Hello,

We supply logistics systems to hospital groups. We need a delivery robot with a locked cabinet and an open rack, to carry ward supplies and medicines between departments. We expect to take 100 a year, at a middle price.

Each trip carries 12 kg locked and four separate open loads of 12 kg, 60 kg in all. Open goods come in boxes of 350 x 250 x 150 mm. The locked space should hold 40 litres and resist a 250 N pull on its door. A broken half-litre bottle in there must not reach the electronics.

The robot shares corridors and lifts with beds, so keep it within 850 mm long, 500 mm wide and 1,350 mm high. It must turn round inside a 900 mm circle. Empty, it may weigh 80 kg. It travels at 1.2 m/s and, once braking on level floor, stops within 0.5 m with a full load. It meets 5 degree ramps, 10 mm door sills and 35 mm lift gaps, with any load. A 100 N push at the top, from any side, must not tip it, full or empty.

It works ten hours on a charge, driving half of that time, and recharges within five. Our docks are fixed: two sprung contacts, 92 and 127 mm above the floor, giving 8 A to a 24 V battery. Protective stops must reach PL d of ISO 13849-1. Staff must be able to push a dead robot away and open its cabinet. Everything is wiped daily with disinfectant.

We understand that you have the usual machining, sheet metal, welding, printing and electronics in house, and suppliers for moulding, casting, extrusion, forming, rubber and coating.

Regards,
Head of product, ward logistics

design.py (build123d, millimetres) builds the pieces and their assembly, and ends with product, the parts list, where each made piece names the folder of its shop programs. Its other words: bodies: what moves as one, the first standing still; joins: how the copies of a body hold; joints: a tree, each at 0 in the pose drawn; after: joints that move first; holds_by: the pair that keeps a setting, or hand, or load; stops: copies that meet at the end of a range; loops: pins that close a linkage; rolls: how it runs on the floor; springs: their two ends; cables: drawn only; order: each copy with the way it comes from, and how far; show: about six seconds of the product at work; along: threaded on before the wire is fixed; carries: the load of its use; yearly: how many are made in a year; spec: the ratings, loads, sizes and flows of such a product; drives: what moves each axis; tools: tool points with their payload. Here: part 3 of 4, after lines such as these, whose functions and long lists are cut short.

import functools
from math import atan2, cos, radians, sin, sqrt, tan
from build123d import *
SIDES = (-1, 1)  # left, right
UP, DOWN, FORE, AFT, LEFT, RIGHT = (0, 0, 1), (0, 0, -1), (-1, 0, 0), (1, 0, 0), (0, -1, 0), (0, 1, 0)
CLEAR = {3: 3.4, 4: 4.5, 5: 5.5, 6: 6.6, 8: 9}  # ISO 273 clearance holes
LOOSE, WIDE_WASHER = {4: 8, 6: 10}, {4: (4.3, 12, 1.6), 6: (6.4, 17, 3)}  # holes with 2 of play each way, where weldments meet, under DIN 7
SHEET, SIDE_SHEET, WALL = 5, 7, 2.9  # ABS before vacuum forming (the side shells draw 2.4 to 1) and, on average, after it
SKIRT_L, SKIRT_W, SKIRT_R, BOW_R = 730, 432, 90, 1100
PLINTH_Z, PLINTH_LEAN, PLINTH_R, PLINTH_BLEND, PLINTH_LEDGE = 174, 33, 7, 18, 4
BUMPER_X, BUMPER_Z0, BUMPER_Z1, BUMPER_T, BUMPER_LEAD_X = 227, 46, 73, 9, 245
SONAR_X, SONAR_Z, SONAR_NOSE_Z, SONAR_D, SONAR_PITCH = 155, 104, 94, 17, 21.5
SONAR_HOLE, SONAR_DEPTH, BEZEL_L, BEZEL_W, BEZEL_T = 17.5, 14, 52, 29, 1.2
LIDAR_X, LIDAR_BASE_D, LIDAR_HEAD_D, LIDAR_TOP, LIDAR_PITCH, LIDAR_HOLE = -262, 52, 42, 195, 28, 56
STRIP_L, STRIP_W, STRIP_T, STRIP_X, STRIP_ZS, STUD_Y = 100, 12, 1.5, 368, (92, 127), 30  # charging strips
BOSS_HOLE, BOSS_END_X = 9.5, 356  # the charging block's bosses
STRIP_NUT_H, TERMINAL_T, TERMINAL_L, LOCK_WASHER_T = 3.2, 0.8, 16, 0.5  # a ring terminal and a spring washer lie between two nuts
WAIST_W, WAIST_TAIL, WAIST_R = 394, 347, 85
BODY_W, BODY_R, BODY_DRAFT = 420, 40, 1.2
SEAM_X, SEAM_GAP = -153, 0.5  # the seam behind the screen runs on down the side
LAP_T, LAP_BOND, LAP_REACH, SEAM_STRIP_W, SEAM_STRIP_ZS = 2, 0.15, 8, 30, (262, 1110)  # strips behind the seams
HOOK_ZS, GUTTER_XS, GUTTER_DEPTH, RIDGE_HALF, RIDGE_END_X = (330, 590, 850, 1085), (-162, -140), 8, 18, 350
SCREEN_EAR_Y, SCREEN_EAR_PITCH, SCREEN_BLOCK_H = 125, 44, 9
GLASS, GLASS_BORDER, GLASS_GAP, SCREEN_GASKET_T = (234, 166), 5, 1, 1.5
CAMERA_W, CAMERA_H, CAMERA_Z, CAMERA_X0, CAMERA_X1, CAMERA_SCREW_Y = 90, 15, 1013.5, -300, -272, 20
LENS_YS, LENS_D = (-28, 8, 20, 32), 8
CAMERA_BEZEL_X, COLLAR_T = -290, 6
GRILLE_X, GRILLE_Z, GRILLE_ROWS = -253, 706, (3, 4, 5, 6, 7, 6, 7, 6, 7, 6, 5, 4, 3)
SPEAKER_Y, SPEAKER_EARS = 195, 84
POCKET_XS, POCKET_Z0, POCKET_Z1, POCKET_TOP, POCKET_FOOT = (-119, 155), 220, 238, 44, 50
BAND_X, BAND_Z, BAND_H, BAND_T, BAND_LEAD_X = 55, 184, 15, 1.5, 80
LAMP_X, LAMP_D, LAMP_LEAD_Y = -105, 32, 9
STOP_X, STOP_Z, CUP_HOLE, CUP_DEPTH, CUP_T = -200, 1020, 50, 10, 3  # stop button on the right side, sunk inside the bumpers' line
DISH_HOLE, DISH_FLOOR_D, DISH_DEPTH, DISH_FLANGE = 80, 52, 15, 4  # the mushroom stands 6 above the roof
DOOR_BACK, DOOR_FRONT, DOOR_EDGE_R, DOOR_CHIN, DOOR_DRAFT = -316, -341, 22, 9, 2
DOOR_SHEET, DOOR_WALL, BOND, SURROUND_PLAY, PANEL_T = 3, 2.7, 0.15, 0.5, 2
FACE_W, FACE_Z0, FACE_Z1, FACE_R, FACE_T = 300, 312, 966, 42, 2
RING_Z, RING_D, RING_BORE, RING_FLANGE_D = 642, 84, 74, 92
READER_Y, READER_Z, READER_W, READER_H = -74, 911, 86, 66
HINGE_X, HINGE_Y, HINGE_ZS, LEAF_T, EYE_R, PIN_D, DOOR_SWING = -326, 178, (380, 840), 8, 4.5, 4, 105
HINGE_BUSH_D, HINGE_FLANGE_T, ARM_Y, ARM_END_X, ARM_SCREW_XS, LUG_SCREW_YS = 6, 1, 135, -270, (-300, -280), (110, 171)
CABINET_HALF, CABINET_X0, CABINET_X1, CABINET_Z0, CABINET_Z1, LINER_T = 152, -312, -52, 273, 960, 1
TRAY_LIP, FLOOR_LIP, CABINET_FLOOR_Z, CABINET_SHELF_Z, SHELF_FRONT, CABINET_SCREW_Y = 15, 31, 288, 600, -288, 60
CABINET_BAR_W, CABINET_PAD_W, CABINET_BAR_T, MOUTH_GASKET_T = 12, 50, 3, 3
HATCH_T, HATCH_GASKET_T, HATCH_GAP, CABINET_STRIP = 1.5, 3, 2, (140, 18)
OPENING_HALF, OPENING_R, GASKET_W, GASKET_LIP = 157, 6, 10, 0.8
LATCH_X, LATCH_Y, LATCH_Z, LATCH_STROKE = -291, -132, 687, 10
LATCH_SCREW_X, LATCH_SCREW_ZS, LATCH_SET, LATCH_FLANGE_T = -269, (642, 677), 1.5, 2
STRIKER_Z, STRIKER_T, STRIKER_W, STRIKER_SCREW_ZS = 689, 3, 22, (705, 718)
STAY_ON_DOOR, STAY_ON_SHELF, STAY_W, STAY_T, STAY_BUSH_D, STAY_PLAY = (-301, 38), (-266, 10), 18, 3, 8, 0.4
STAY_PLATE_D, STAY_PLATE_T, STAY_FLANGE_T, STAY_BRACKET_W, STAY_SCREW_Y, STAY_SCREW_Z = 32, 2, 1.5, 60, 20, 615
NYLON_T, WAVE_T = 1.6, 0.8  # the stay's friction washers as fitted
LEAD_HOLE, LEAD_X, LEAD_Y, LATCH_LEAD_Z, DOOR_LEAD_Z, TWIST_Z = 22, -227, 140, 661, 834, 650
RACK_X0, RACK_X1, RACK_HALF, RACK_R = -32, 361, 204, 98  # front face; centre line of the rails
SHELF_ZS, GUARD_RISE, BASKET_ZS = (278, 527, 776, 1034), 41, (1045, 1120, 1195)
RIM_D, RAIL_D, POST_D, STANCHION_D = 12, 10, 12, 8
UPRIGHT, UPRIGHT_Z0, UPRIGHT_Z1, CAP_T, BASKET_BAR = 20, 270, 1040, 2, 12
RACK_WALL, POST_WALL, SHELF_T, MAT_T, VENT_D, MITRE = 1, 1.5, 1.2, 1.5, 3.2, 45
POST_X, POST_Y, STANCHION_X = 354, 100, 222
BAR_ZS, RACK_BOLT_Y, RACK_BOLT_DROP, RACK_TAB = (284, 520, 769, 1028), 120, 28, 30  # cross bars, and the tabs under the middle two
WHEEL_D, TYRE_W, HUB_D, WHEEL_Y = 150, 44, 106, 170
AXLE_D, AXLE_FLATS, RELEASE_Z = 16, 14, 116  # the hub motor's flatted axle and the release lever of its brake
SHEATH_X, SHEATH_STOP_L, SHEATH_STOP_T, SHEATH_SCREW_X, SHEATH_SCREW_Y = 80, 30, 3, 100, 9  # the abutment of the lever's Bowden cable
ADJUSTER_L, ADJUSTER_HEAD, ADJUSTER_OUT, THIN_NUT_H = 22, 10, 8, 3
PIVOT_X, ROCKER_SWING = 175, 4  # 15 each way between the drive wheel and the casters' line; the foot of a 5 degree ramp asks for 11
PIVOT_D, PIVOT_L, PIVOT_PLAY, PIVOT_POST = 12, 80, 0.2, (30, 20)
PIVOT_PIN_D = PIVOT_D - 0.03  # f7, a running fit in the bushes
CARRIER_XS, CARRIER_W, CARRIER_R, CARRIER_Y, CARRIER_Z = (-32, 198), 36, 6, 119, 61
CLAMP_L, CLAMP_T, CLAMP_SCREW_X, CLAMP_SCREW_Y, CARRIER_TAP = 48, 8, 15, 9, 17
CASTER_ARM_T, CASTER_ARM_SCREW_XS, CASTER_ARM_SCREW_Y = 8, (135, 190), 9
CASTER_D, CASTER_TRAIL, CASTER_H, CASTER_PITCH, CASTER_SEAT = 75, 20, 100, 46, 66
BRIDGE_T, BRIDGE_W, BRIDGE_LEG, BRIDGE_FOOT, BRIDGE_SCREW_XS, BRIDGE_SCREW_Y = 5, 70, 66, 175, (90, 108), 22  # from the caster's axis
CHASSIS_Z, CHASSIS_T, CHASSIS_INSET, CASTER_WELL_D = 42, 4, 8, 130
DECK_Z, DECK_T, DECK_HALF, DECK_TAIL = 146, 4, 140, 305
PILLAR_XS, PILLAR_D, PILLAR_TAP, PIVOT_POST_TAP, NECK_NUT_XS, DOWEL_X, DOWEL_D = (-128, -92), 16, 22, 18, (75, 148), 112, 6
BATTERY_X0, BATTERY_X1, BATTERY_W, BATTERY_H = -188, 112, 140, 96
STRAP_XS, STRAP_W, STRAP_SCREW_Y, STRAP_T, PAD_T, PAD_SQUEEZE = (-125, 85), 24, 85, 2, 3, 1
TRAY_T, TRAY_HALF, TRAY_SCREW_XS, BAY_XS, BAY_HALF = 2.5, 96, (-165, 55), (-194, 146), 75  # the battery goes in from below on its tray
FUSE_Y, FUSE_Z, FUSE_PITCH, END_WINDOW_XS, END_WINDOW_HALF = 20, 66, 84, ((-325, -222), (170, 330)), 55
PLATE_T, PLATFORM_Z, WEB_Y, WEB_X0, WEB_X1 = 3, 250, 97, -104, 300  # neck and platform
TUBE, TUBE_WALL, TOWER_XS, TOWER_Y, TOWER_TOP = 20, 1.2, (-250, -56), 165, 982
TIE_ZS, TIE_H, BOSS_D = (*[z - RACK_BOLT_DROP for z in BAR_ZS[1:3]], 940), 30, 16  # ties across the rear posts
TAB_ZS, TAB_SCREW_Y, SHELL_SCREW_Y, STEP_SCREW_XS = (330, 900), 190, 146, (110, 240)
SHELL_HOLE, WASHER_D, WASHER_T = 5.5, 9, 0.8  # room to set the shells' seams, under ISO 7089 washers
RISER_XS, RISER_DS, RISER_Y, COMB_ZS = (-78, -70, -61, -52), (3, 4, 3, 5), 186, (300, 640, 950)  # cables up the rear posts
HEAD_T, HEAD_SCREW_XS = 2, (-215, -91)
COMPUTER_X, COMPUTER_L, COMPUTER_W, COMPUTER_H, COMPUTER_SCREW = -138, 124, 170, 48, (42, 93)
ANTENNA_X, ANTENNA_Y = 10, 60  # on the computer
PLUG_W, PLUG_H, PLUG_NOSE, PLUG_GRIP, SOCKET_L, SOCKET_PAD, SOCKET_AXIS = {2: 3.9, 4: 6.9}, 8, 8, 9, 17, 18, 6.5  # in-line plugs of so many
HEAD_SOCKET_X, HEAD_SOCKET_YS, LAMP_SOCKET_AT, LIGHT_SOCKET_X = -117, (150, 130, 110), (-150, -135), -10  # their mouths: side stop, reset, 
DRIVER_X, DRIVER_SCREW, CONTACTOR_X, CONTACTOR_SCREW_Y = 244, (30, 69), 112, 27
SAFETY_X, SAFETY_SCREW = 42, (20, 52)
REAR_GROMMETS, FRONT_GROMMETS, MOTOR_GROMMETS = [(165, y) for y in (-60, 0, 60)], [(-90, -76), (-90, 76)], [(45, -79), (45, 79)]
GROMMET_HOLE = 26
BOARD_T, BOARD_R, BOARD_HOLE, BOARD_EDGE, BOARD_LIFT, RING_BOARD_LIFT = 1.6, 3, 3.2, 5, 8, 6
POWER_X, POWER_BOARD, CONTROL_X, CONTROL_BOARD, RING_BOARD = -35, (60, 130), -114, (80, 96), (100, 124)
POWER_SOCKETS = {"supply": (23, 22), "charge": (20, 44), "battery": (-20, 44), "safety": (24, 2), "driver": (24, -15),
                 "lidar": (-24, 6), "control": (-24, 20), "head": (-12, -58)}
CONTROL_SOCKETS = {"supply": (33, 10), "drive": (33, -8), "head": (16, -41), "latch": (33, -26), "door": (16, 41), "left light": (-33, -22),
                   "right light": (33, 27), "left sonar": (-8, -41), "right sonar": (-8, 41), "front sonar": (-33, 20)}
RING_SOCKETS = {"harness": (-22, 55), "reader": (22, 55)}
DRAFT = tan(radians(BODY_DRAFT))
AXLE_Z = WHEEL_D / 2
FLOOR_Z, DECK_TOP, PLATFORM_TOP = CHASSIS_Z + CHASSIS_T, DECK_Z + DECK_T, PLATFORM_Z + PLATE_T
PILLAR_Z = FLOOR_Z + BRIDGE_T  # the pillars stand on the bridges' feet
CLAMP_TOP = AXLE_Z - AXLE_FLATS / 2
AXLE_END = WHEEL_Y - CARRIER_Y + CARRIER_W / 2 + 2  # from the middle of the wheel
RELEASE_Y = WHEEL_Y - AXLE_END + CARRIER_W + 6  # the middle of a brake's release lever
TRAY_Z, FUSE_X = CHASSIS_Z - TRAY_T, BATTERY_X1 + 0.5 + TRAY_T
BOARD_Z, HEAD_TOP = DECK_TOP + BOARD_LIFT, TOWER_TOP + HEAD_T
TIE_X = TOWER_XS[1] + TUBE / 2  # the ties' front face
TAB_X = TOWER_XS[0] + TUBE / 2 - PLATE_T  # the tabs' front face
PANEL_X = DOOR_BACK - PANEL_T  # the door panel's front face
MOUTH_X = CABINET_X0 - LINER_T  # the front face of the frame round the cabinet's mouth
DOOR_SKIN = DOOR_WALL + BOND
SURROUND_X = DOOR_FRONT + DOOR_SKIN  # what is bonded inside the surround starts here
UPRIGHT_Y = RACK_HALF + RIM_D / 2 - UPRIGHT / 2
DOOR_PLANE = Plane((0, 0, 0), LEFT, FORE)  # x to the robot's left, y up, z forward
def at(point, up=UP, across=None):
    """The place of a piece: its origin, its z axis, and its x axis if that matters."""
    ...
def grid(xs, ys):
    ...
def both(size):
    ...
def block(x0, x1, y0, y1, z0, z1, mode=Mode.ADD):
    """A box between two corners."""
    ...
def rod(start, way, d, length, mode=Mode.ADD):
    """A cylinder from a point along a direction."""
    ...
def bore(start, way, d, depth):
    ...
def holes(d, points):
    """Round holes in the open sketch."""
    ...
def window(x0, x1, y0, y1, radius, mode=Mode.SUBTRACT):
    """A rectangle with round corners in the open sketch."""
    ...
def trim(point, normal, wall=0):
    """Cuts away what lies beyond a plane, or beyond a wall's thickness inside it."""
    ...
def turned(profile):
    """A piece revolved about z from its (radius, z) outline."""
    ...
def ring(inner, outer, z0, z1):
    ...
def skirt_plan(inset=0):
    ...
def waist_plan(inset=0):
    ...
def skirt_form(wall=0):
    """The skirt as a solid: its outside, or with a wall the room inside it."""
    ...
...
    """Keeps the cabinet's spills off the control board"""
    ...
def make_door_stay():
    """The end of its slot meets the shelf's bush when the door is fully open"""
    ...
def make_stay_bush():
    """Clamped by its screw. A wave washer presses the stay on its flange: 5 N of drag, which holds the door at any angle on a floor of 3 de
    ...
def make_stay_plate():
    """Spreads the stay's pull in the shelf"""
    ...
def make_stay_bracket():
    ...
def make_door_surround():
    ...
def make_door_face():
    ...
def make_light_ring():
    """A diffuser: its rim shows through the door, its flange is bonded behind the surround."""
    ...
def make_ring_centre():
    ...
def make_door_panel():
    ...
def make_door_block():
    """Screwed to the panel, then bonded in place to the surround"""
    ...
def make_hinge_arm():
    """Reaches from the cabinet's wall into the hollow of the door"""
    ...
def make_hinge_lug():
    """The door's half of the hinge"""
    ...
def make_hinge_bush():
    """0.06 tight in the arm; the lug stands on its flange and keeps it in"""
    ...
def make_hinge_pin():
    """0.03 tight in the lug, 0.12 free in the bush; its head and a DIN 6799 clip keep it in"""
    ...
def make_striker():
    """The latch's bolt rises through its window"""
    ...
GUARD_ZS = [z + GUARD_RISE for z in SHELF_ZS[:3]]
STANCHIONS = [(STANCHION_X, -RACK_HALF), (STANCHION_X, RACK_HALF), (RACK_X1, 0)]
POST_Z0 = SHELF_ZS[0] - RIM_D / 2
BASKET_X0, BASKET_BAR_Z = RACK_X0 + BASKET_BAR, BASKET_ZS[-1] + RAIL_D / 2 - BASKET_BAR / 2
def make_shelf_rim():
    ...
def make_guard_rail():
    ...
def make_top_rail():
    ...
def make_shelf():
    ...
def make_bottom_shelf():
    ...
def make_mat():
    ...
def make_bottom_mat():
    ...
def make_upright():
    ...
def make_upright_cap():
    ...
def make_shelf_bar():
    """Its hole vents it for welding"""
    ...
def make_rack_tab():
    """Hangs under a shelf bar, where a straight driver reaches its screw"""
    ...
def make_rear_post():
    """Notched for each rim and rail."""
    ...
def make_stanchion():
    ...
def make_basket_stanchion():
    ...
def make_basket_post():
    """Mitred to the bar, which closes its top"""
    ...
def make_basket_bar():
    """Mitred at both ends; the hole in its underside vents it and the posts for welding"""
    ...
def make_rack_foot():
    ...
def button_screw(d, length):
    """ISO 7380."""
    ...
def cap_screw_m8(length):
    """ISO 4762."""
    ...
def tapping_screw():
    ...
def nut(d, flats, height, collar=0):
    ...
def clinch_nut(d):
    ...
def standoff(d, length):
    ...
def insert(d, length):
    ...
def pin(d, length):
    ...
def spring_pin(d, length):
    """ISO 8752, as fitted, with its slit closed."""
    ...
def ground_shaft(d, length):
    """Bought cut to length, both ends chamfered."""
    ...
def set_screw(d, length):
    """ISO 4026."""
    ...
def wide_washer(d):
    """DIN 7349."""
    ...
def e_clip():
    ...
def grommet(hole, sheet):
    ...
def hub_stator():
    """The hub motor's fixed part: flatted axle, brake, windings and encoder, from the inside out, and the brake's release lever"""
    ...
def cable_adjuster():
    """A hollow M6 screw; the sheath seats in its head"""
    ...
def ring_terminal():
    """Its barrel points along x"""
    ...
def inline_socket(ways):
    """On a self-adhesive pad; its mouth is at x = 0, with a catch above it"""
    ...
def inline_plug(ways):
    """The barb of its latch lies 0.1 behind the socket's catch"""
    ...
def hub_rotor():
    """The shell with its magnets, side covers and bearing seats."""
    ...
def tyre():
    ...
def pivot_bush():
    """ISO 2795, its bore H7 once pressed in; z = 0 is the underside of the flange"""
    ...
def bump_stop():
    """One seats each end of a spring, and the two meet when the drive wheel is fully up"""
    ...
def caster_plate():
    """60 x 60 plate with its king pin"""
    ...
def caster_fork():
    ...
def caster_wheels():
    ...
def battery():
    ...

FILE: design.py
def flanged_box(length, width, height, screws):
    """A case on a mounting plate."""
    with BuildPart() as case:
        with BuildSketch():
            RectangleRounded(max(length, 2 * screws[-1][0] + 12), max(width, 2 * screws[-1][1] + 12), 3)
            holes(CLEAR[4], screws)
        extrude(amount=2)
        with BuildSketch():
            RectangleRounded(length, width, 3)
        extrude(amount=height)
    return case.part


def motor_driver():
    with BuildPart() as driver:
        add(flanged_box(96, 124, 31, DRIVER_HOLES))
        for y0, y1 in ((-58, -28), (-16, 16), (28, 58)):
            block(-40, -24, y0, y1, 31, 40)
        block(-8, 2, -26, -14, 31, 40)
    return driver.part


def contactor():
    with BuildPart() as piece:
        add(flanged_box(40, 40, 46, grid([0], both(CONTACTOR_SCREW_Y))))
        for y in both(10):
            rod((0, y, 46), UP, 12, 10)
    return piece.part


def safety_controller():
    with BuildPart() as piece:
        add(flanged_box(70, 90, 45, SAFETY_HOLES))
        for x in both(21):
            block(x - 6, x + 6, -38, 38, 45, 54)
    return piece.part


def branch_breaker():
    """z = 0 is the outside of the skirt"""
    with BuildPart() as piece:
        block(-14.5, 14.5, -7, 7, -WALL - 32, -WALL - 0.15)
        rod((0, 0, -WALL - 1), UP, 12, WALL + 6)
        rod((0, 0, 0), UP, 7, 8)
    return piece.part


def fuse_holder():
    return flanged_box(66, 26, 24, grid(both(FUSE_PITCH / 2), [0]))


def computer():
    with BuildPart() as piece:
        add(flanged_box(COMPUTER_L, COMPUTER_W, COMPUTER_H, COMPUTER_HOLES))
        for k in range(7):
            block(-30, 30, 11 * k - 36, 11 * k - 30, COMPUTER_H - 8, COMPUTER_H, Mode.SUBTRACT)
        for y in both(ANTENNA_Y):
            bore((ANTENNA_X, y, COMPUTER_H), DOWN, 6, 8)
    return piece.part


def antenna():
    return turned([(0, -6), (3, -6), (3, 0), (5, 0), (5, 25), (3.5, 95), (0, 96)])


def lidar():
    with BuildPart() as piece:
        rod((0, 0, 0), UP, LIDAR_BASE_D, PLINTH_Z + 2 - DECK_Z)
        rod((0, 0, 0), UP, LIDAR_HEAD_D, LIDAR_TOP - DECK_Z)
        for x, y in LIDAR_HOLES:
            bore((x, y, 0), UP, 3, 8)
    return piece.part


def sonar():
    """z = 0 is the outside of the skirt."""
    with BuildPart() as piece:
        block(-23, 23, -12, 12, -WALL - SONAR_DEPTH, -WALL)
        for x in both(SONAR_PITCH / 2):
            rod((x, 0, -WALL), UP, SONAR_D, WALL + BEZEL_T + 0.3)
    return piece.part


def bumper():
    """The rear strip; the front one is the same, turned round."""
    with BuildPart() as strip:
        with BuildSketch(Plane.XY.offset(BUMPER_Z0)):
            add(skirt_plan(-BUMPER_T))
        extrude(amount=BUMPER_Z1 - BUMPER_Z0)
        fillet(strip.edges().group_by(Axis.Z)[0] + strip.edges().group_by(Axis.Z)[-1], 3)
        with BuildSketch(Plane.XZ):
            window(BUMPER_X, SKIRT_L, BUMPER_Z0 - 1, BUMPER_Z1 + 1, 6, Mode.ADD)
        extrude(amount=SKIRT_W, both=True, mode=Mode.INTERSECT)
        add(skirt_form(), mode=Mode.SUBTRACT)
    return strip.part


def tail_light():
    """The right strip round the waist; the left one is the same, turned over."""
    with BuildPart() as strip:
        with BuildSketch():
            add(waist_plan(-BAND_T))
            add(waist_plan(), mode=Mode.SUBTRACT)
        extrude(amount=BAND_H / 2, both=True)
        trim((0, 2, 0), LEFT)
        with BuildSketch(Plane.XZ):
            with Locations((BAND_X + WAIST_TAIL, 0)):
                SlotOverall(2 * WAIST_TAIL, BAND_H + 1)
        extrude(amount=WAIST_W, both=True, mode=Mode.INTERSECT)
    return strip.part


def touchscreen():
    """z = 0 is the inside of the shell; the glass lies on its gasket."""
    with BuildPart() as screen:
        block(*both(GLASS[0] / 2), *both(GLASS[1] / 2), -GLASS_GAP - 11, -GLASS_GAP)
        with BuildSketch(Plane.XY.offset(-SCREEN_BLOCK_H)):
            RectangleRounded(2 * SCREEN_EAR_Y + 12, SCREEN_EAR_PITCH + 12, 3)
            holes(CLEAR[3], grid(both(SCREEN_EAR_Y), both(SCREEN_EAR_PITCH / 2)))
        extrude(amount=-2)
    return screen.part


def depth_camera():
    with BuildPart() as camera:
        with BuildSketch(Plane.YZ):
            RectangleRounded(CAMERA_W, CAMERA_H, 3)
        extrude(amount=CAMERA_X0 - CAMERA_X1)
        for y in both(CAMERA_SCREW_Y):
            bore((0, y, 0), FORE, 3, 7)
        for y in LENS_YS:
            bore((CAMERA_X0 - CAMERA_X1, y, 0), AFT, LENS_D, 0.5)
    return camera.part


def speaker():
    with BuildPart() as piece:
        add(turned([(0, -18), (14, -18), (14, -10), (30, -2), (30, 5), (27, 5), (8, -2), (0, -1)]))
        with BuildSketch():
            SlotOverall(SPEAKER_EARS + 12, 14)
            Circle(28, mode=Mode.SUBTRACT)
            holes(CLEAR[3], grid(both(SPEAKER_EARS / 2), [0]))
        extrude(amount=-2)
    return piece.part


def panel_button(thread, head, height, depth):
    return turned([(0, -depth), (thread / 2, -depth), (thread / 2, 0), (head / 2, 0), (head / 2, height - 1), (head / 2 - 1, height), (0, height)])


def stop_button():
    return turned([(0, -42), (11, -42), (11, 0), (14, 0), (14, 6), (9, 6), (9, 10), (16, 10), (16, 16), (12, 20), (0, 21)])


def release_knob():
    """Pulled and given a quarter turn, it holds both brakes off"""
    return turned([(0, -40), (11, -40), (11, 0), (13, 0), (13, 1.5), (6, 1.5), (6, 6), (13, 6), (13, 8), (12, 9), (0, 9)])


def print_reader():
    with BuildPart() as reader:
        with BuildSketch():
            RectangleRounded(19, 30, 3)
        extrude(amount=1.5)
        rod((0, 0, 0), DOWN, 16, 22)
    return reader.part


def card_reader():
    """Its cover lies flush in the door's face; z = 0 is the inside of the surround."""
    with BuildPart() as reader:
        with BuildSketch():
            RectangleRounded(READER_W, READER_H, 3)
        extrude(amount=DOOR_SKIN + FACE_T)
        with BuildSketch():
            RectangleRounded(READER_W + 10, READER_H + 10, 4)
        extrude(amount=-10)
    return reader.part


def status_lamp():
    return turned([(0, 0), (LAMP_D / 2, 0), (LAMP_D / 2, 2), (LAMP_D / 2 - 4, 4), (0, 4.5)])

def door_gasket():
    """A lip, 5 high when free, that presses with 16 N in all and pushes the freed door ajar. It is open at the two hinge notches"""
    tip = DOOR_BACK - MOUTH_X - 0.2
    with BuildPart() as gasket:
        for grow, mode in ((GASKET_LIP, Mode.ADD), (0, Mode.SUBTRACT)):
            for z, lean in ((0, 0), (tip, GASKET_W / 2)):
                with BuildSketch(Plane.XY.offset(z)):
                    add(cabinet_opening(grow + lean))
            loft(ruled=True, mode=mode)
        with BuildSketch():
            add(cabinet_opening(GASKET_W))
            add(cabinet_opening(), mode=Mode.SUBTRACT)
        extrude(amount=-1)
    return gasket.part


def latch_case():
    """z = 0 is the face that the bolt rises from. With the door open, it is set along its flange's slots until the shut door bends the gasket's lip"""
    wall, ear = -LINER_Y - LATCH_Y, LATCH_SCREW_X - LATCH_X
    with BuildPart() as case:
        block(-14, 14, wall, 13, -55, 0)
        block(0, ear + 8, wall, wall + LATCH_FLANGE_T, -55, 0)
        block(-5.1, 5.1, -5.1, 5.1, -12 - LATCH_STROKE, 0, Mode.SUBTRACT)
        with BuildSketch(Plane.XZ.offset(-wall)):
            with Locations(*[(ear, z - LATCH_Z) for z in LATCH_SCREW_ZS]):
                SlotCenterToCenter(2 * LATCH_SET, CLEAR[4])
        extrude(amount=-LATCH_FLANGE_T, mode=Mode.SUBTRACT)
    return case.part


def latch_bolt():
    """The closing door rides up its ramp"""
    with BuildPart() as bolt:
        with BuildSketch(Plane.XZ):
            Polygon((-5, -12), (5, -12), (5, LATCH_STROKE), (4, LATCH_STROKE), (-5, 1), align=None)
        extrude(amount=5, both=True)
    return bolt.part


# ================================================================ assembly
def flat(points, z, way=UP):
    """Places on a level plane."""
    return [at((x, y, z), way) for x, y in points]


def upright(x, points, way):
    """Places on a plane across the robot, from (y, z)."""
    return [at((x, y, z), way) for y, z in points]


def flipped(point, side):
    """The place of a right-hand piece, or on the left of the same piece turned over."""
    return Location(point, (0 if side > 0 else 180, 0, 0))


def swung(point, side):
    """The place of a right-hand piece, or on the left of the same piece turned round."""
    return Location(point, (0, 0, 0 if side > 0 else 180))


def on_door(x):
    """The place of a flat piece that is drawn as (y, z), with its underside at x."""
    return Location(Plane.YZ.offset(x))


WHEELS = [at((0, side * WHEEL_Y, AXLE_Z), (0, side, 0), (side, 0, 0)) for side in SIDES]
CASTER_AXLES = [(x + CASTER_TRAIL, y, CASTER_D / 2) for x, y in CASTERS]
CASTER_STUDS = [(x + u, y + v) for x, y in CASTERS for u, v in CASTER_HOLES]
TABS = grid(both(TAB_SCREW_Y), TAB_ZS)
BACK_SCREWS = grid(both(SHELL_SCREW_Y), TIE_ZS)
RACK_BOLTS = grid(both(RACK_BOLT_Y), TIE_ZS[:2])
SPEAKER_POSTS = [(side, (GRILLE_X, side * SPEAKER_Y, GRILLE_Z + z)) for side in SIDES for z in both(SPEAKER_EARS / 2)]
SCREEN_EARS = grid(both(SCREEN_EAR_Y), both(SCREEN_EAR_PITCH / 2))
STEP_PADS = sorted(STEP_SCREWS, key=lambda p: p[1])
RING_BOARD_PLANE = DOOR_PLANE.offset(RING_BOARD_LIFT - PANEL_X).shift_origin((PANEL_X - RING_BOARD_LIFT, 0, RING_Z))
STOP_SEAT, ROOF_SEAT = STOP_BUTTON.offset(-CUP_DEPTH), ROOF_STOP.offset(-DISH_DEPTH)
LIVE_STUDS, RING_TERMINAL_X = STUDS[:2], BOSS_END_X - STRIP_NUT_H
ADJUSTERS, ADJUSTER_X = grid(both(RELEASE_Y), [RELEASE_Z]), SHEATH_X - ADJUSTER_OUT
SIDE_STOP_SOCKET, RESET_SOCKET, ROOF_STOP_SOCKET = (Plane((HEAD_SOCKET_X, y, HEAD_TOP), FORE, UP) for y in HEAD_SOCKET_YS)
LAMP_SOCKET, LIGHT_SOCKETS = Plane((*LAMP_SOCKET_AT, HEAD_TOP), LEFT, UP), [Plane((LIGHT_SOCKET_X, y, DECK_TOP + PLATE_T), AFT, UP) for y in both(CARRIER_Y)]
STOP_SOCKETS, LEAD_SOCKETS = [SIDE_STOP_SOCKET, ROOF_STOP_SOCKET], [*LIGHT_SOCKETS, LAMP_SOCKET, RESET_SOCKET]
STAY_PINS = [STAY_ON_DOOR, STAY_ON_SHELF]
LEAD_EXITS = list(zip(SIDES, (LATCH_LEAD_Z, DOOR_LEAD_Z)))
SHELL_INSIDE = BODY_W / 2 - WALL
HATCH_TOP, PIN_TOP = CABINET_FLOOR_Z + HATCH_GAP + HATCH_T, LUG_RISE + LEAF_T
OVER = Rot(180, 0, 0)

if __name__ == "__main__":
    bridge, pillar, pivot_post, carrier, clamp = make_caster_bridge(), make_pillar(), make_pivot_post(), make_wheel_carrier(), make_axle_clamp()
    caster_arm, buffer, spring, strap, battery_pad = make_caster_arm(), make_buffer(), make_spring(), make_battery_strap(), make_battery_pad()
    bush, pivot_pin, pivot_screw, rubber_stop = pivot_bush(), ground_shaft(PIVOT_PIN_D, PIVOT_L), set_screw(5, 8), bump_stop()
    stator, rotor, tread, bearing = hub_stator(), hub_rotor(), tyre(), ring(17, 35, 0, 10)
    plate, fork, rollers = caster_plate(), caster_fork(), caster_wheels()
    skirt_block, bezel, sensor, edge, strip, stud = make_skirt_block(), make_sonar_bezel(), sonar(), bumper(), make_charging_strip(), pin(4, 25)
    tower_post, cross_tube, side_tube, tie, tab, boss = make_tower_post(), make_cross_tube(), make_side_tube(), make_tie(), make_shell_tab(), make_rack_boss()
    front_block, speaker_boss, screen_block, loudspeaker = make_front_block(), make_speaker_boss(), make_screen_block(), speaker()
    back_pad, step_pad, pocket, band = make_back_pad(), make_step_pad(), make_pocket_insert(), tail_light()
    cabinet_bar, stay_bush, comb, washer = make_cabinet_bar(), make_stay_bush(), make_cable_comb(), ring(4.3, WASHER_D, 0, WASHER_T)
    door_block, arm, lug, hinge_bush, hinge_pin = make_door_block(), make_hinge_arm(), make_hinge_lug(), make_hinge_bush(), make_hinge_pin()
    rim, guard_rail, top_rail, shelf, mat, bar = make_shelf_rim(), make_guard_rail(), make_top_rail(), make_shelf(), make_mat(), make_shelf_bar()
    rack_upright, cap, rear_post, foot = make_upright(), make_upright_cap(), make_rear_post(), make_rack_foot()
    short_stanchion, long_stanchion, basket_post, basket_bar = make_stanchion(), make_basket_stanchion(), make_basket_post(), make_basket_bar()
    dowel, neck_bolt, tray_screw, aerial, clip = spring_pin(DOWEL_D, 12), cap_screw_m8(20), tapping_screw(), antenna(), e_clip()
    caster_stud, fuse_stud, lock_nut = pin(6, 20), pin(4, 10), nut(6, 10, 5.2, 1.8)
    seam_strip, hook, cabinet_strip, lead_cover, rack_tab = make_seam_strip(), make_seam_hook(), make_cabinet_strip(), make_lead_cover(), make_rack_tab()
    cliff_sensor, breaker, mushroom, push_button = panel_button(16, 19, 2, 40), branch_breaker(), stop_button(), panel_button(16, 19, 2, 28)
    nylon_washer, wave_washer = ring(8.4, 16, 0, NYLON_T), ring(8.2, 14, 0, WAVE_T)
    sheath_stop, adjuster, terminal, lock_washer = make_sheath_stop(), cable_adjuster(), ring_terminal(), ring(4.3, WASHER_D, 0, LOCK_WASHER_T)
    assembly = Compound(children=[
        Pos(Z=CHASSIS_Z) * make_chassis_plate(),  # Chassis plate-1
        *[p * bridge for p in flat(CASTERS[:2], FLOOR_Z)],  # Caster bridge
        *[p * button_screw(6, 20) for p in flat(BRIDGE_SCREWS, CHASSIS_Z, DOWN)],  # Bridge screw
        *[p * lock_nut for p in flat(BRIDGE_SCREWS, FLOOR_Z + BRIDGE_T)],  # Bridge nut
        *[Pos(x, y) * plate for x, y in CASTERS],  # Caster plate
        *[Pos(x, y) * fork for x, y in CASTERS],  # Caster fork
        *[at(p, RIGHT) * rollers for p in CASTER_AXLES],  # Caster wheels
        *[p * caster_stud for p in flat(CASTER_STUDS[:8], CASTER_H + BRIDGE_T, DOWN) + flat(CASTER_STUDS[8:], CASTER_H + CASTER_ARM_T, DOWN)],  # Caster stud
        *[p * lock_nut for p in flat(CASTER_STUDS, CASTER_H - 3, DOWN)],  # Caster nut
        *[p * pillar for p in flat(PILLARS, PILLAR_Z)],  # Pillar
        *[p * button_screw(8, 25) for p in flat(PILLARS, CHASSIS_Z, DOWN)],  # Bridge bolt
        *[p * button_screw(8, 16) for p in flat(PIVOT_POSTS, CHASSIS_Z, DOWN) + flat(PILLARS[:2] + PIVOT_POSTS, DECK_TOP)],  # Pillar screw
        *[p * cliff_sensor for p in flat(CLIFF_SENSORS, CHASSIS_Z, DOWN)],  # Cliff sensor
        *[p * nut(16, 19, 3) for p in flat(CLIFF_SENSORS, FLOOR_Z)],  # Cliff nut
        Pos(*EARTH, CHASSIS_Z) * OVER * button_screw(4, 6),  # Earth screw-1
        *[p * clinch_nut(5) for p in flat(BAY_SCREWS, FLOOR_Z)],  # Bay nut
        *[p * button_screw(5, 10) for p in flat(BAY_SCREWS, TRAY_Z, DOWN)],  # Bay screw
        Pos(Z=TRAY_Z) * make_battery_tray(),  # Battery tray-1
        Pos(Z=CHASSIS_Z) * battery(),  # Battery-1
        *[Pos(x, 0, CHASSIS_Z) * strap for x in STRAP_XS],  # Battery strap
        *[Pos(x, 0, CHASSIS_Z + BATTERY_H - PAD_SQUEEZE) * battery_pad for x in STRAP_XS],  # Battery pad
        *[p * clinch_nut(5) for p in flat(STRAP_SCREWS, TRAY_Z, DOWN)],  # Strap nut
        *[p * button_screw(5, 8) for p in flat(STRAP_SCREWS, CHASSIS_Z + STRAP_T)],  # Strap screw
        at((FUSE_X, FUSE_Y, FUSE_Z), AFT, RIGHT) * fuse_holder(),  # Main fuse-1
        *[p * fuse_stud for p in upright(FUSE_X - TRAY_T, FUSE_STUDS, AFT)],  # Fuse stud
        *[p * nut(4, 7, 3.2, 1.8) for p in upright(FUSE_X + 2, FUSE_STUDS, AFT)],  # Fuse nut
        *[Pos(0, y, CARRIER_Z) * carrier for y in both(CARRIER_Y)],  # Wheel carrier
        *[Pos(0, y, CLAMP_TOP - CLAMP_T) * clamp for y in both(CARRIER_Y)],  # Axle clamp
        *[p * button_screw(6, 20) for y in both(CARRIER_Y) for p in flat([(u, y + v) for u, v in CLAMP_HOLES], CLAMP_TOP - CLAMP_T, DOWN)],  # Clamp screw
        *[p * stator for p in WHEELS],  # Hub stator
        *[p * Pos(Z=z) * bearing for p in WHEELS for z in (-25, 14.5)],  # Hub bearing
        *[p * rotor for p in WHEELS],  # Hub rotor
        *[p * tread for p in WHEELS],  # Tyre
        *[p * pivot_post for p in flat(PIVOT_POSTS, FLOOR_Z)],  # Pivot post
        *[at((PIVOT_X, y + v, AXLE_Z), (0, v, 0)) * bush for y, v in grid(both(CARRIER_Y), both(CARRIER_W / 2))],  # Pivot bush
        *[at((PIVOT_X, y - PIVOT_L / 2, AXLE_Z), RIGHT) * pivot_pin for y in both(CARRIER_Y)],  # Pivot pin
        *[at((x + PIVOT_PIN_D / 2 + 8, y, AXLE_Z), AFT) * pivot_screw for x, y in PIVOT_POSTS],  # Pivot screw
        *[flipped((0, y, CASTER_H + CASTER_ARM_T / 2), y) * caster_arm for y in both(CARRIER_Y)],  # Caster arm
        *[Pos(u, y + v, CASTER_H + CASTER_ARM_T) * button_screw(6, 20) for y in both(CARRIER_Y) for u, v in CASTER_ARM_HOLES],  # Rocker screw
        *[Pos(0, y, CASTER_H) * sheath_stop for y in both(CARRIER_Y)],  # Sheath stop
        *[Pos(u, y + v, CASTER_H + SHEATH_STOP_T) * button_screw(6, 16) for y in both(CARRIER_Y) for u, v in SHEATH_HOLES],  # Sheath screw
        *[p * adjuster for p in upright(ADJUSTER_X, ADJUSTERS, AFT)],  # Cable adjuster
        *[p * nut(6, 10, THIN_NUT_H) for p in upright(SHEATH_X + SHEATH_STOP_T, ADJUSTERS, AFT) + upright(SHEATH_X, ADJUSTERS, FORE)],  # Adjuster nut
        *[p * buffer for p in flat(SPRINGS, FLOOR_Z)],  # Buffer
        *[p * rubber_stop for p in flat(SPRINGS, CASTER_H) + flat(SPRINGS, DECK_Z, DOWN)],  # Bump stop
        *[p * spring for p in flat(SPRINGS, CASTER_H)],  # Spring
        Pos(Z=DECK_Z) * make_deck_plate(),  # Deck plate-1
        *[p * dowel for p in flat(grid([DOWEL_X], both(CARRIER_Y)), DECK_Z)],  # Dowel
        *[p * standoff(3, DECK_T + BOARD_LIFT) for p in flat(BOARD_POSTS, DECK_Z)],  # Board standoff
        *[p * clinch_nut(4) for p in flat(DECK_NUTS, DECK_Z, DOWN)],  # Deck nut
        *[p * clinch_nut(6) for p in flat(SPRINGS, DECK_TOP)],  # Stop nut
        *[p * clinch_nut(8) for p in flat(NECK_NUTS, DECK_Z, DOWN)],  # Neck nut
        *[p * grommet(GROMMET_HOLE, DECK_T) for p in flat(DECK_GROMMETS, DECK_Z)],  # Deck grommet
        Pos(POWER_X, 0, BOARD_Z) * make_power_board(),  # Power board-1
        Pos(CONTROL_X, 0, BOARD_Z) * make_control_board(),  # Control board-1
        *[p * button_screw(3, 6) for p in flat(BOARD_POSTS, BOARD_Z + BOARD_T)],  # Board screw
        Pos(DRIVER_X, 0, DECK_TOP) * motor_driver(),  # Motor driver-1
        Pos(CONTACTOR_X, 0, DECK_TOP) * contactor(),  # Contactor-1
        Pos(SAFETY_X, 0, DECK_TOP) * safety_controller(),  # Safety controller-1
        *[p * button_screw(4, 10) for p in flat(DECK_NUTS, DECK_TOP + 2)],  # Deck screw
        Pos(LIDAR_X, 0, DECK_Z) * lidar(),  # Lidar-1
        Pos(Z=DECK_Z - TRAY_T) * make_lidar_plate(),  # Lidar plate-1
        *[p * button_screw(3, 8) for p in flat([(LIDAR_X + u, v) for u, v in LIDAR_HOLES], DECK_Z - TRAY_T, DOWN)],  # Lidar screw
        *[p * clinch_nut(4) for p in flat(FORK_SCREWS, DECK_TOP)],  # Fork nut
        *[p * button_screw(4, 10) for p in flat(FORK_SCREWS, DECK_Z - TRAY_T, DOWN)],  # Fork screw
        Location() * make_skirt(),  # Skirt-1
        Pos(Z=PLINTH_Z) * make_slot_liner(),  # Slot liner-1
        *[swung((x, y, FLOOR_Z), y) * skirt_block for x, y in SKIRT_SCREWS],  # Skirt block
        *[p * insert(4, 8) for p in flat(SKIRT_SCREWS, FLOOR_Z, DOWN)],  # Skirt insert
        *[p * button_screw(4, 12) for p in flat(SKIRT_SCREWS, CHASSIS_Z, DOWN)],  # Skirt screw
        *[Location(p) * bezel for p in SONARS],  # Sonar bezel
        *[Location(p) * sensor for p in [*SONARS[:4], SONARS[4].offset(-0.25), REAR_SONAR.offset(-0.25)]],  # Sonar
        *[swung((0, 0, 0), end) * edge for end in SIDES],  # Bumper
        Location() * make_charging_block(),  # Charging block-1
        *[at((STRIP_X, 0, z), AFT, RIGHT) * strip for z in STRIP_ZS],  # Charging strip
        *[p * stud for p in upright(STRIP_X + STRIP_T, STUDS, FORE)],  # Strip stud
        *[p * nut(4, 7, STRIP_NUT_H) for p in upright(BOSS_END_X, STUDS, FORE)],  # Strip nut
        *[at((RING_TERMINAL_X, y, z), FORE, LEFT) * terminal for y, z in LIVE_STUDS],  # Ring terminal
        *[p * lock_washer for p in upright(RING_TERMINAL_X - TERMINAL_T, LIVE_STUDS, FORE)],  # Terminal washer
        *[p * nut(4, 7, STRIP_NUT_H) for p in upright(RING_TERMINAL_X - TERMINAL_T - LOCK_WASHER_T, LIVE_STUDS, FORE)],  # Terminal nut
        Location(BREAKER) * panel_button(22, 26, 4, 36),  # Main switch-1
        Location(BRAKE_RELEASE) * release_knob(),  # Brake release-1
        *[Location(p.offset(-WALL - 0.1)) * OVER * nut(22, 25, 3) for p in (BREAKER, BRAKE_RELEASE)],  # Switch nut
        Location(CHARGE_BREAKER) * breaker,  # Charge breaker-1
        Location(LOGIC_BREAKER) * breaker,  # Logic breaker-1
        *[Location(p) * nut(12, 15, 3) for p in BRANCHES],  # Breaker nut
        Pos(Z=PLATFORM_Z) * make_platform(),  # Platform-1
        Pos(Z=DECK_TOP) * make_left_neck(),  # Left neck-1
        Pos(Z=DECK_TOP) * make_right_neck(),  # Right neck-1
        *[p * neck_bolt for p in flat(NECK_BOLTS, DECK_TOP + PLATE_T)],  # Neck bolt
        Pos(Z=PLATFORM_TOP) * make_drip_sheet(),  # Drip sheet-1
        *[p * clinch_nut(6) for p in flat(FEET, PLATFORM_Z, DOWN)],  # Platform nut
        *[p * clinch_nut(4) for p in flat(STEP_PADS, PLATFORM_Z, DOWN)],  # Step nut
        *[Pos(x, y, PLATFORM_TOP) * tower_post for x, y in grid(TOWER_XS, both(TOWER_Y))],  # Tower post
        *[at((x, TUBE / 2 - TOWER_Y, z), RIGHT, AFT) * cross_tube for x, z in grid(TOWER_XS, RING_ZS)],  # Cross tube
        *[at((SIDE_TUBE_X, y, z), AFT, UP) * side_tube for y, z in grid(both(TOWER_Y), RING_ZS)],  # Side tube
        *[at((TIE_X, 0, z), AFT, RIGHT) * tie for z in TIE_ZS],  # Tie
        *[p * clinch_nut(4) for p in upright(TIE_X, BACK_SCREWS, FORE)],  # Back nut
        *[flipped((0, 0, z), side) * comb for side, z in grid(SIDES, COMB_ZS)],  # Cable comb
        *[at((TAB_X, y, z), AFT, (0, y, 0)) * tab for y, z in TABS],  # Shell tab
        *[p * boss for p in upright(TIE_X + PLATE_T, RACK_BOLTS, AFT)],  # Rack boss
        Pos(Z=TOWER_TOP) * make_head_tray(),  # Head tray-1
        *[p * tray_screw for p in flat(HEAD_SCREWS, HEAD_TOP)],  # Tray screw
        Pos(COMPUTER_X, 0, HEAD_TOP) * computer(),  # Computer-1
        *[Pos(COMPUTER_X, 0) * p * clinch_nut(4) for p in flat(COMPUTER_HOLES, TOWER_TOP, DOWN)],  # Computer nut
        *[Pos(COMPUTER_X, 0) * p * button_screw(4, 8) for p in flat(COMPUTER_HOLES, HEAD_TOP + 2)],  # Computer screw
        *[Pos(COMPUTER_X + ANTENNA_X, y, HEAD_TOP + COMPUTER_H) * aerial for y in both(ANTENNA_Y)],  # Antenna
        Pos(CAMERA_X1, 0, CAMERA_Z) * depth_camera(),  # Depth camera-1
        *[p * button_screw(3, 6) for p in upright(CAMERA_X1 + HEAD_T, grid(both(CAMERA_SCREW_Y), [CAMERA_Z]), AFT)],  # Camera screw
        *[Location(p) * inline_socket(4) for p in STOP_SOCKETS],  # Stop socket
        *[Location(p) * inline_plug(4) for p in STOP_SOCKETS],  # Stop plug
        *[Location(p) * inline_socket(2) for p in LEAD_SOCKETS],  # Lead socket
        *[Location(p) * inline_plug(2) for p in LEAD_SOCKETS],  # Lead plug
        Location() * make_front_shell(),  # Front shell-1
        Location() * make_finger_recess(),  # Finger recess-1
        Location() * make_camera_bezel(),  # Camera bezel-1
        on_door(CAMERA_BEZEL_X) * make_camera_collar(),  # Camera collar-1
        *[at((SEAM_X, side * (SHELL_INSIDE - LAP_BOND), sum(SEAM_STRIP_ZS) / 2), (DRAFT, -side, 0), (1, side * DRAFT, 0)) * seam_strip for side in SIDES],  # Seam strip
        *[flipped((TAB_X, y, z), y) * front_block for y, z in TABS],  # Front block
        *[p * insert(4, 8) for p in upright(TAB_X, TABS, AFT)],  # Front insert
        *[p * button_screw(4, 10) for p in upright(TAB_X + PLATE_T, TABS, AFT)],  # Front screw
        *[flipped(p, side) * speaker_boss for side, p in SPEAKER_POSTS],  # Speaker boss
        *[at(p, (0, -side, 0)) * insert(3, 5) for side, p in SPEAKER_POSTS],  # Speaker insert
        *[at((GRILLE_X, y, GRILLE_Z), (0, y, 0), UP) * loudspeaker for y in both(SPEAKER_Y)],  # Speaker
        *[at(p, (0, -side, 0)) * Pos(Z=2) * button_screw(3, 6) for side, p in SPEAKER_POSTS],  # Speaker screw
        Location(SCREEN) * touchscreen(),  # Touchscreen-1
        Location(SCREEN.offset(-SCREEN_GASKET_T)) * make_screen_gasket(),  # Screen gasket-1
        *[Location(SCREEN) * Pos(x, 0) * screen_block for x in both(SCREEN_EAR_Y)],  # Screen block
        *[Location(SCREEN) * p * insert(3, 5) for p in flat(SCREEN_EARS, -SCREEN_BLOCK_H, DOWN)],  # Screen insert
        *[Location(SCREEN) * p * button_screw(3, 6) for p in flat(SCREEN_EARS, -SCREEN_BLOCK_H - 2, DOWN)],  # Screen screw
        Location(BUTTON) * push_button,  # Power button-1
        Location(KEY) * push_button,  # Key barrel-1
        Location(RESET) * push_button,  # Reset button-1
        Location(PRINT_READER) * make_print_bezel(),  # Print bezel-1
        Location(PRINT_READER.offset(BEZEL_T)) * print_reader(),  # Fingerprint reader-1
        *[Location(p.offset(-WALL)) * OVER * nut(16, 19, 3) for p in (BUTTON, PRINT_READER, KEY, RESET)],  # Button nut
        Location(STOP_BUTTON) * make_stop_cup(),  # Stop cup-1
        Location(ROOF_STOP) * make_stop_dish(),  # Stop dish-1
        *[Location(p) * mushroom for p in (STOP_SEAT, ROOF_SEAT)],  # Stop button
        *[Location(p.offset(-CUP_T)) * OVER * nut(22, 25, 3) for p in (STOP_SEAT, ROOF_SEAT)],  # Mushroom nut
        Location() * make_cabinet_liner(),  # Cabinet liner-1
        *[Location(Plane.XZ.offset(y)) * cabinet_bar for y in (CABINET_HALF, -CABINET_HALF - CABINET_BAR_T)],  # Cabinet bar

        on_door(MOUTH_X) * make_mouth_frame(),  # Mouth frame-1
        on_door(CABINET_X0) * make_mouth_gasket(),  # Mouth gasket-1
        on_door(MOUTH_X) * door_gasket(),  # Door gasket-1
        Pos(Z=CABINET_FLOOR_Z - LINER_T) * make_cabinet_floor(),  # Cabinet floor-1
        Pos(Z=STAY_Z) * make_cabinet_shelf(),  # Cabinet shelf-1
        Pos(Z=CABINET_Z1 - TRAY_LIP) * make_cabinet_roof(),  # Cabinet roof-1
        Pos(Z=CABINET_FLOOR_Z) * make_hatch_gasket(),  # Hatch gasket-1
        Pos(Z=CABINET_FLOOR_Z + HATCH_GAP) * make_floor_hatch(),  # Floor hatch-1
        *[p * clinch_nut(4) for p in flat(SERVICE_SCREWS, CABINET_FLOOR_Z - LINER_T, DOWN)],  # Hatch nut
        *[p * washer for p in flat(SERVICE_SCREWS, HATCH_TOP)],  # Hatch washer
        *[p * button_screw(4, 8) for p in flat(SERVICE_SCREWS, HATCH_TOP + WASHER_T)],  # Hatch screw
        Pos(*STAY_ON_SHELF, CABINET_SHELF_Z) * make_stay_plate(),  # Stay plate-1
        at((*STAY_ON_DOOR, STAY_Z - STAY_NECK), UP, STAY_SHUT) * make_door_stay(),  # Door stay-1
        *[p * stay_bush for p in flat(STAY_PINS, STAY_Z)],  # Stay bush
        *[p * nylon_washer for p in flat(STAY_PINS, STAY_Z - WAVE_T - NYLON_T)],  # Stay washer
        *[p * wave_washer for p in flat(STAY_PINS, STAY_Z - WAVE_T)],  # Wave washer
        *[p * clinch_nut(5) for p in flat(STAY_PINS, STAY_Z + STAY_T)],  # Stay nut
        *[p * button_screw(5, 12) for p in flat(STAY_PINS, STAY_Z - STAY_NECK - STAY_FLANGE_T, DOWN)],  # Stay screw
        Pos(0, STAY_ON_DOOR[1], STAY_Z) * make_stay_bracket(),  # Stay bracket-1
        *[p * clinch_nut(4) for p in upright(PANEL_X, BRACKET_SCREWS, FORE)],  # Bracket nut
        *[p * button_screw(4, 8) for p in upright(DOOR_BACK + STAY_T, BRACKET_SCREWS, AFT)],  # Bracket screw
        *[at((CABINET_X1, 0, z), AFT, RIGHT) * cabinet_strip for z in TIE_ZS],  # Cabinet strip
        *[p * wide_washer(4) for p in upright(TIE_X + PLATE_T, CABINET_POSTS, AFT)],  # Cabinet washer
        *[p * button_screw(4, 10) for p in upright(TIE_X + PLATE_T + WIDE_WASHER[4][2], CABINET_POSTS, AFT)],  # Cabinet screw
        *[at((LEAD_X, side * LINER_Y, z), (0, side, 0)) * grommet(LEAD_HOLE, LINER_T) for side, z in LEAD_EXITS],  # Liner grommet
        *[flipped((LEAD_X, side * LINER_Y, z), side) * lead_cover for side, z in LEAD_EXITS],  # Lead cover
        Pos(LATCH_X, LATCH_Y, LATCH_Z) * latch_case(),  # Latch case-1
        Pos(LATCH_X, LATCH_Y, LATCH_Z) * latch_bolt(),  # Latch bolt-1
        *[at((x, LATCH_FLANGE_T - LINER_Y, z), RIGHT) * button_screw(4, 6) for x, z in LATCH_SCREWS],  # Latch screw
        *[Pos(Z=z) * arm for z in HINGE_ZS],  # Hinge arm
        *[at((x, ARM_Y, z), LEFT) * button_screw(4, 20) for x, z in ARM_SCREWS],  # Arm screw
        *[Pos(HINGE_X, HINGE_Y, z + LEAF_T) * hinge_bush for z in HINGE_ZS],  # Hinge bush
        *[Pos(Z=z + LUG_RISE) * lug for z in HINGE_ZS],  # Hinge lug
        *[p * button_screw(4, 10) for p in upright(DOOR_BACK, LUG_SCREWS, AFT)],  # Lug screw
        *[Pos(HINGE_X, HINGE_Y, z + PIN_TOP) * hinge_pin for z in HINGE_ZS],  # Hinge pin
        *[Pos(HINGE_X, HINGE_Y, z - 0.825) * clip for z in HINGE_ZS],  # Hinge clip
        on_door(PANEL_X) * make_door_panel(),  # Door panel-1
        Pos(0, LATCH_Y, STRIKER_Z) * make_striker(),  # Striker-1
        *[p * clinch_nut(4) for p in upright(PANEL_X, grid([LATCH_Y], STRIKER_SCREW_ZS), FORE)],  # Striker nut
        *[p * button_screw(4, 8) for p in upright(DOOR_BACK + STRIKER_T, grid([LATCH_Y], STRIKER_SCREW_ZS), AFT)],  # Striker screw
        *[p * standoff(3, PANEL_T + RING_BOARD_LIFT) for p in upright(DOOR_BACK, RING_POSTS, FORE)],  # Ring standoff
        Location(RING_BOARD_PLANE) * make_ring_board(),  # Ring board-1
        *[p * button_screw(3, 6) for p in upright(PANEL_X - RING_BOARD_LIFT - BOARD_T, RING_POSTS, FORE)],  # Ring screw
        Location() * make_door_surround(),  # Door surround-1
        on_door(DOOR_FRONT - FACE_T) * make_door_face(),  # Door face-1
        at((SURROUND_X, 0, RING_Z), FORE) * make_light_ring(),  # Light ring-1
        at((DOOR_FRONT, 0, RING_Z), FORE) * make_ring_centre(),  # Ring centre-1
        at((SURROUND_X, READER_Y, READER_Z), FORE, LEFT) * card_reader(),  # Card reader-1
        *[p * door_block for p in upright(PANEL_X, DOOR_BLOCKS, FORE)],  # Door block
        *[p * insert(4, 8) for p in upright(PANEL_X, DOOR_BLOCKS, AFT)],  # Door insert
        *[p * button_screw(4, 10) for p in upright(DOOR_BACK, DOOR_BLOCKS, AFT)],  # Door screw
        Location() * make_left_shell(),  # Left shell-1
        Location() * make_right_shell(),  # Right shell-1
        Location() * make_left_corner(),  # Left corner-1
        Location() * make_right_corner(),  # Right corner-1
        Location() * make_left_gutter(),  # Left gutter-1
        Location() * make_right_gutter(),  # Right gutter-1
        Location() * make_ridge_strip(),  # Ridge strip-1
        *[flipped((SEAM_X, side * SHELL_INSIDE, z), side) * hook for side, z in grid(SIDES, HOOK_ZS)],  # Seam hook
        *[at((TIE_X + PLATE_T, y, z), AFT, (0, 0, -y)) * back_pad for y, z in BACK_SCREWS],  # Back pad
        *[swung((x, y, PLATFORM_TOP), y) * step_pad for x, y in STEP_PADS],  # Step pad
        *[p * washer for p in upright(BACK_WASHER_X, BACK_SCREWS, AFT) + flat(STEP_PADS, STEP_WASHER_Z)],  # Shell washer
        *[p * button_screw(4, 12) for p in upright(BACK_WASHER_X + WASHER_T, BACK_SCREWS, AFT)],  # Back screw
        *[p * button_screw(4, 25) for p in flat(STEP_PADS, STEP_WASHER_Z + WASHER_T)],  # Step screw
        *[swung((x, 0, 0), side) * pocket for side in SIDES for x in POCKET_XS],  # Pocket insert
        *[flipped((0, 0, BAND_Z), side) * band for side in SIDES],  # Tail light
        Location(LAMP) * status_lamp(),  # Status lamp-1
        *[Pos(RACK_X0 + UPRIGHT / 2, y, UPRIGHT_Z0) * rack_upright for y in both(UPRIGHT_Y)],  # Upright
        *[Pos(RACK_X0 + UPRIGHT / 2, y, CAP_Z) * cap for y in both(UPRIGHT_Y)],  # Upright cap
        *[at((RACK_X0 + UPRIGHT / 2, UPRIGHT / 2 - UPRIGHT_Y, z), RIGHT, FORE) * bar for z in BAR_ZS],  # Shelf bar
        *[at((RACK_X0, y, z), AFT, RIGHT) * rack_tab for y, z in RACK_BOLTS],  # Rack tab
        *[Pos(POST_X, y, POST_Z0) * rear_post for y in both(POST_Y)],  # Rear post
        *[Pos(Z=z) * rim for z in SHELF_ZS],  # Shelf rim
        Pos(Z=SHELF_ZS[0] - SHELF_T / 2) * make_bottom_shelf(),  # Bottom shelf-1
        *[Pos(Z=z - SHELF_T / 2) * shelf for z in SHELF_ZS[1:]],  # Shelf
        Pos(Z=SHELF_ZS[0] + SHELF_T / 2) * make_bottom_mat(),  # Bottom mat-1
        *[Pos(Z=z + SHELF_T / 2) * mat for z in SHELF_ZS[1:]],  # Mat
        *[Pos(Z=z) * guard_rail for z in GUARD_ZS],  # Guard rail
        Pos(Z=BASKET_ZS[0]) * top_rail,  # Basket hoop-1
        *[Pos(Z=z) * top_rail for z in BASKET_ZS[1:]],  # Top rail
        *[p * short_stanchion for z in SHELF_ZS[:3] for p in flat(STANCHIONS, z + RIM_D / 2)],  # Stanchion
        *[p * long_stanchion for z in BASKET_ZS[:2] for p in flat(STANCHIONS, z + RAIL_D / 2)],  # Basket stanchion
        *[at((RACK_X0 + BASKET_BAR / 2, y, UPRIGHT_Z1), UP, (0, -y, 0)) * basket_post for y in both(RACK_HALF)],  # Basket post
        at((RACK_X0 + BASKET_BAR / 2, 0, BASKET_BAR_Z), RIGHT, DOWN) * basket_bar,  # Basket bar-1
        *[p * foot for p in flat(FEET, SHELF_ZS[0] - SHELF_T / 2, DOWN)],  # Rack foot
        *[p * wide_washer(6) for p in flat(FEET, SHELF_ZS[0] + SHELF_T / 2) + upright(RACK_X0 + PLATE_T, RACK_BOLTS, AFT)],  # Rack washer
        *[p * button_screw(6, 40) for p in flat(FEET, SHELF_ZS[0] + SHELF_T / 2 + WIDE_WASHER[6][2])],  # Foot screw
        *[p * button_screw(6, 16) for p in upright(RACK_X0 + PLATE_T + WIDE_WASHER[6][2], RACK_BOLTS, AFT)],  # Rack screw
    ])


# ================================================================ cables
def lead(d, colour, *corners, moving=None, bend=3.3):
    """A cable along straight runs, with bends of so many diameters' radius. moving: the body that carries its start, and how many points."""
    points = [Vector(*c) for c in corners]
    ways = [(b - a).normalized() for a, b in zip(points, points[1:])]
    through = [(points[0], ways[0])]
    for corner, before, after in zip(points[1:], ways, ways[1:]):
        setback = bend * d * tan(radians(before.get_angle(after)) / 2)
        through += [(corner - before * setback, before), (corner + after * setback, after)]
    through.append((points[-1], ways[-1]))
    through = [p for k, p in enumerate(through) if k == 0 or (p[0] - through[k - 1][0]).length > 0.5]
    body, count = moving or ("frame", 0)
    return {"d": d, "finish": colour if colour == "steel" else f"{colour} rubber",
            "through": [[body if k < count else "frame", [round(v, 2) for v in p], [round(v, 3) for v in w]] for k, (p, w) in enumerate(through)]}


def socket(centre, place, level):
    """From an upright socket on a deck board up to a level."""
    x, y = centre + place[0], place[1]
    return [(x, y, BOARD_Z + BOARD_T + 7), (x, y, level)]


def power(name, level):
    return socket(POWER_X, POWER_SOCKETS[name], level)


def control(name, level):
    return socket(CONTROL_X, CONTROL_SOCKETS[name], level)


def safety(row, y, level):
    """From the safety controller's front (-1) or rear (1) row of terminals up to a level."""
    return [(SAFETY_X + 21 * row, y, DECK_TOP + 54), (SAFETY_X + 21 * row, y, level)]


def driver(y, level):
    """From a level down to the driver's signal terminals."""
    return [(DRIVER_X - 3, y, level), (DRIVER_X - 3, y, TERMINAL_Z)]


def cliff(n, level):
    return [(*CLIFF_SENSORS[n], CHASSIS_Z + 40), (*CLIFF_SENSORS[n], level)]


def behind(plane, x, *depths):
    """Points straight behind a fitting."""
    return [tuple(plane.from_local_coords((x, 0, -depth))) for depth in depths]


def riser(x, side, top):
    """Out through a window of the neck and up beside the tower's rear post."""
    return [(x, side * (WEB_Y - 10), NECK_LEVEL), (x, side * RISER_Y, NECK_LEVEL), (x, side * RISER_Y, top)]


def in_line(plane, *reaches):
    """Points on the axis of an in-line socket, from its mouth."""
    return [tuple(plane.from_local_coords((reach, 0, SOCKET_AXIS))) for reach in reaches]


def from_plug(plane, reach, level):
    """From the back of a plug, straight on, then up to a level."""
    start, corner = in_line(plane, PLUG_GRIP, PLUG_GRIP + reach)
    return [start, corner, (*corner[:2], level)]


def head_harness(d, colour, plane, x, terminal_y):
    """From a socket on the head tray down the right rear post to the safety controller."""
    start, = in_line(plane, -SOCKET_L)
    return lead(d, colour, start, (x, *start[1:]), *riser(x, 1, start[2])[:0:-1], (x, 70, NECK_LEVEL), *safety(-1, terminal_y, NECK_LEVEL)[::-1])


def ring_socket(name, *ups):
    return [tuple(RING_BOARD_PLANE.from_local_coords((RING_SOCKETS[name][0], RING_SOCKETS[name][1] + up, BOARD_T + 3))) for up in ups]


def motor_lead(d, side, z, x, terminal_y):
    """From the hollow axle up through the deck to the driver."""
    y = side * MOTOR_GROMMETS[1][1]
    return lead(d, "black", (0, side * AXLE_Y, z), (0, y, z), (x, y, z), (x, y, NECK_LEVEL), (150, y, NECK_LEVEL), (TERMINAL_X, side * terminal_y, NECK_LEVEL),
                (TERMINAL_X, side * terminal_y, TERMINAL_Z), moving=(f"{('left', 'right')[side > 0]} carrier", 2))


NECK_LEVEL, HEAVY_LEVEL = 218, 232
TERMINAL_X, TERMINAL_Z, STUD_Z = DRIVER_X - 32, DECK_TOP + 40, DECK_TOP + 56  # the driver's terminals, the contactor's studs
POLE_X, POLE_Z = BATTERY_X1 + 8, CHASSIS_Z + 54
PORT_Y, PORT_Z, PORT_X = COMPUTER_W / 2, HEAD_TOP + 24, COMPUTER_X - COMPUTER_L / 2
LID_Z = HEAD_TOP + COMPUTER_H
SONAR_BACK = WALL + SONAR_DEPTH
GROMMET_X = REAR_GROMMETS[0][0]
AXLE_Y, FUSE_TOP = WHEEL_Y - AXLE_END, FUSE_Z + 13
CAN_X, DATA_X, LATCH_RISER_X, SUPPLY_X = RISER_XS
CHARGE_X, CHARGE_Y = RING_TERMINAL_X - 2.2, -STUD_Y - TERMINAL_L  # the mouths of the ring terminals
SHEATH_SEAT_X = ADJUSTER_X + ADJUSTER_L + 3
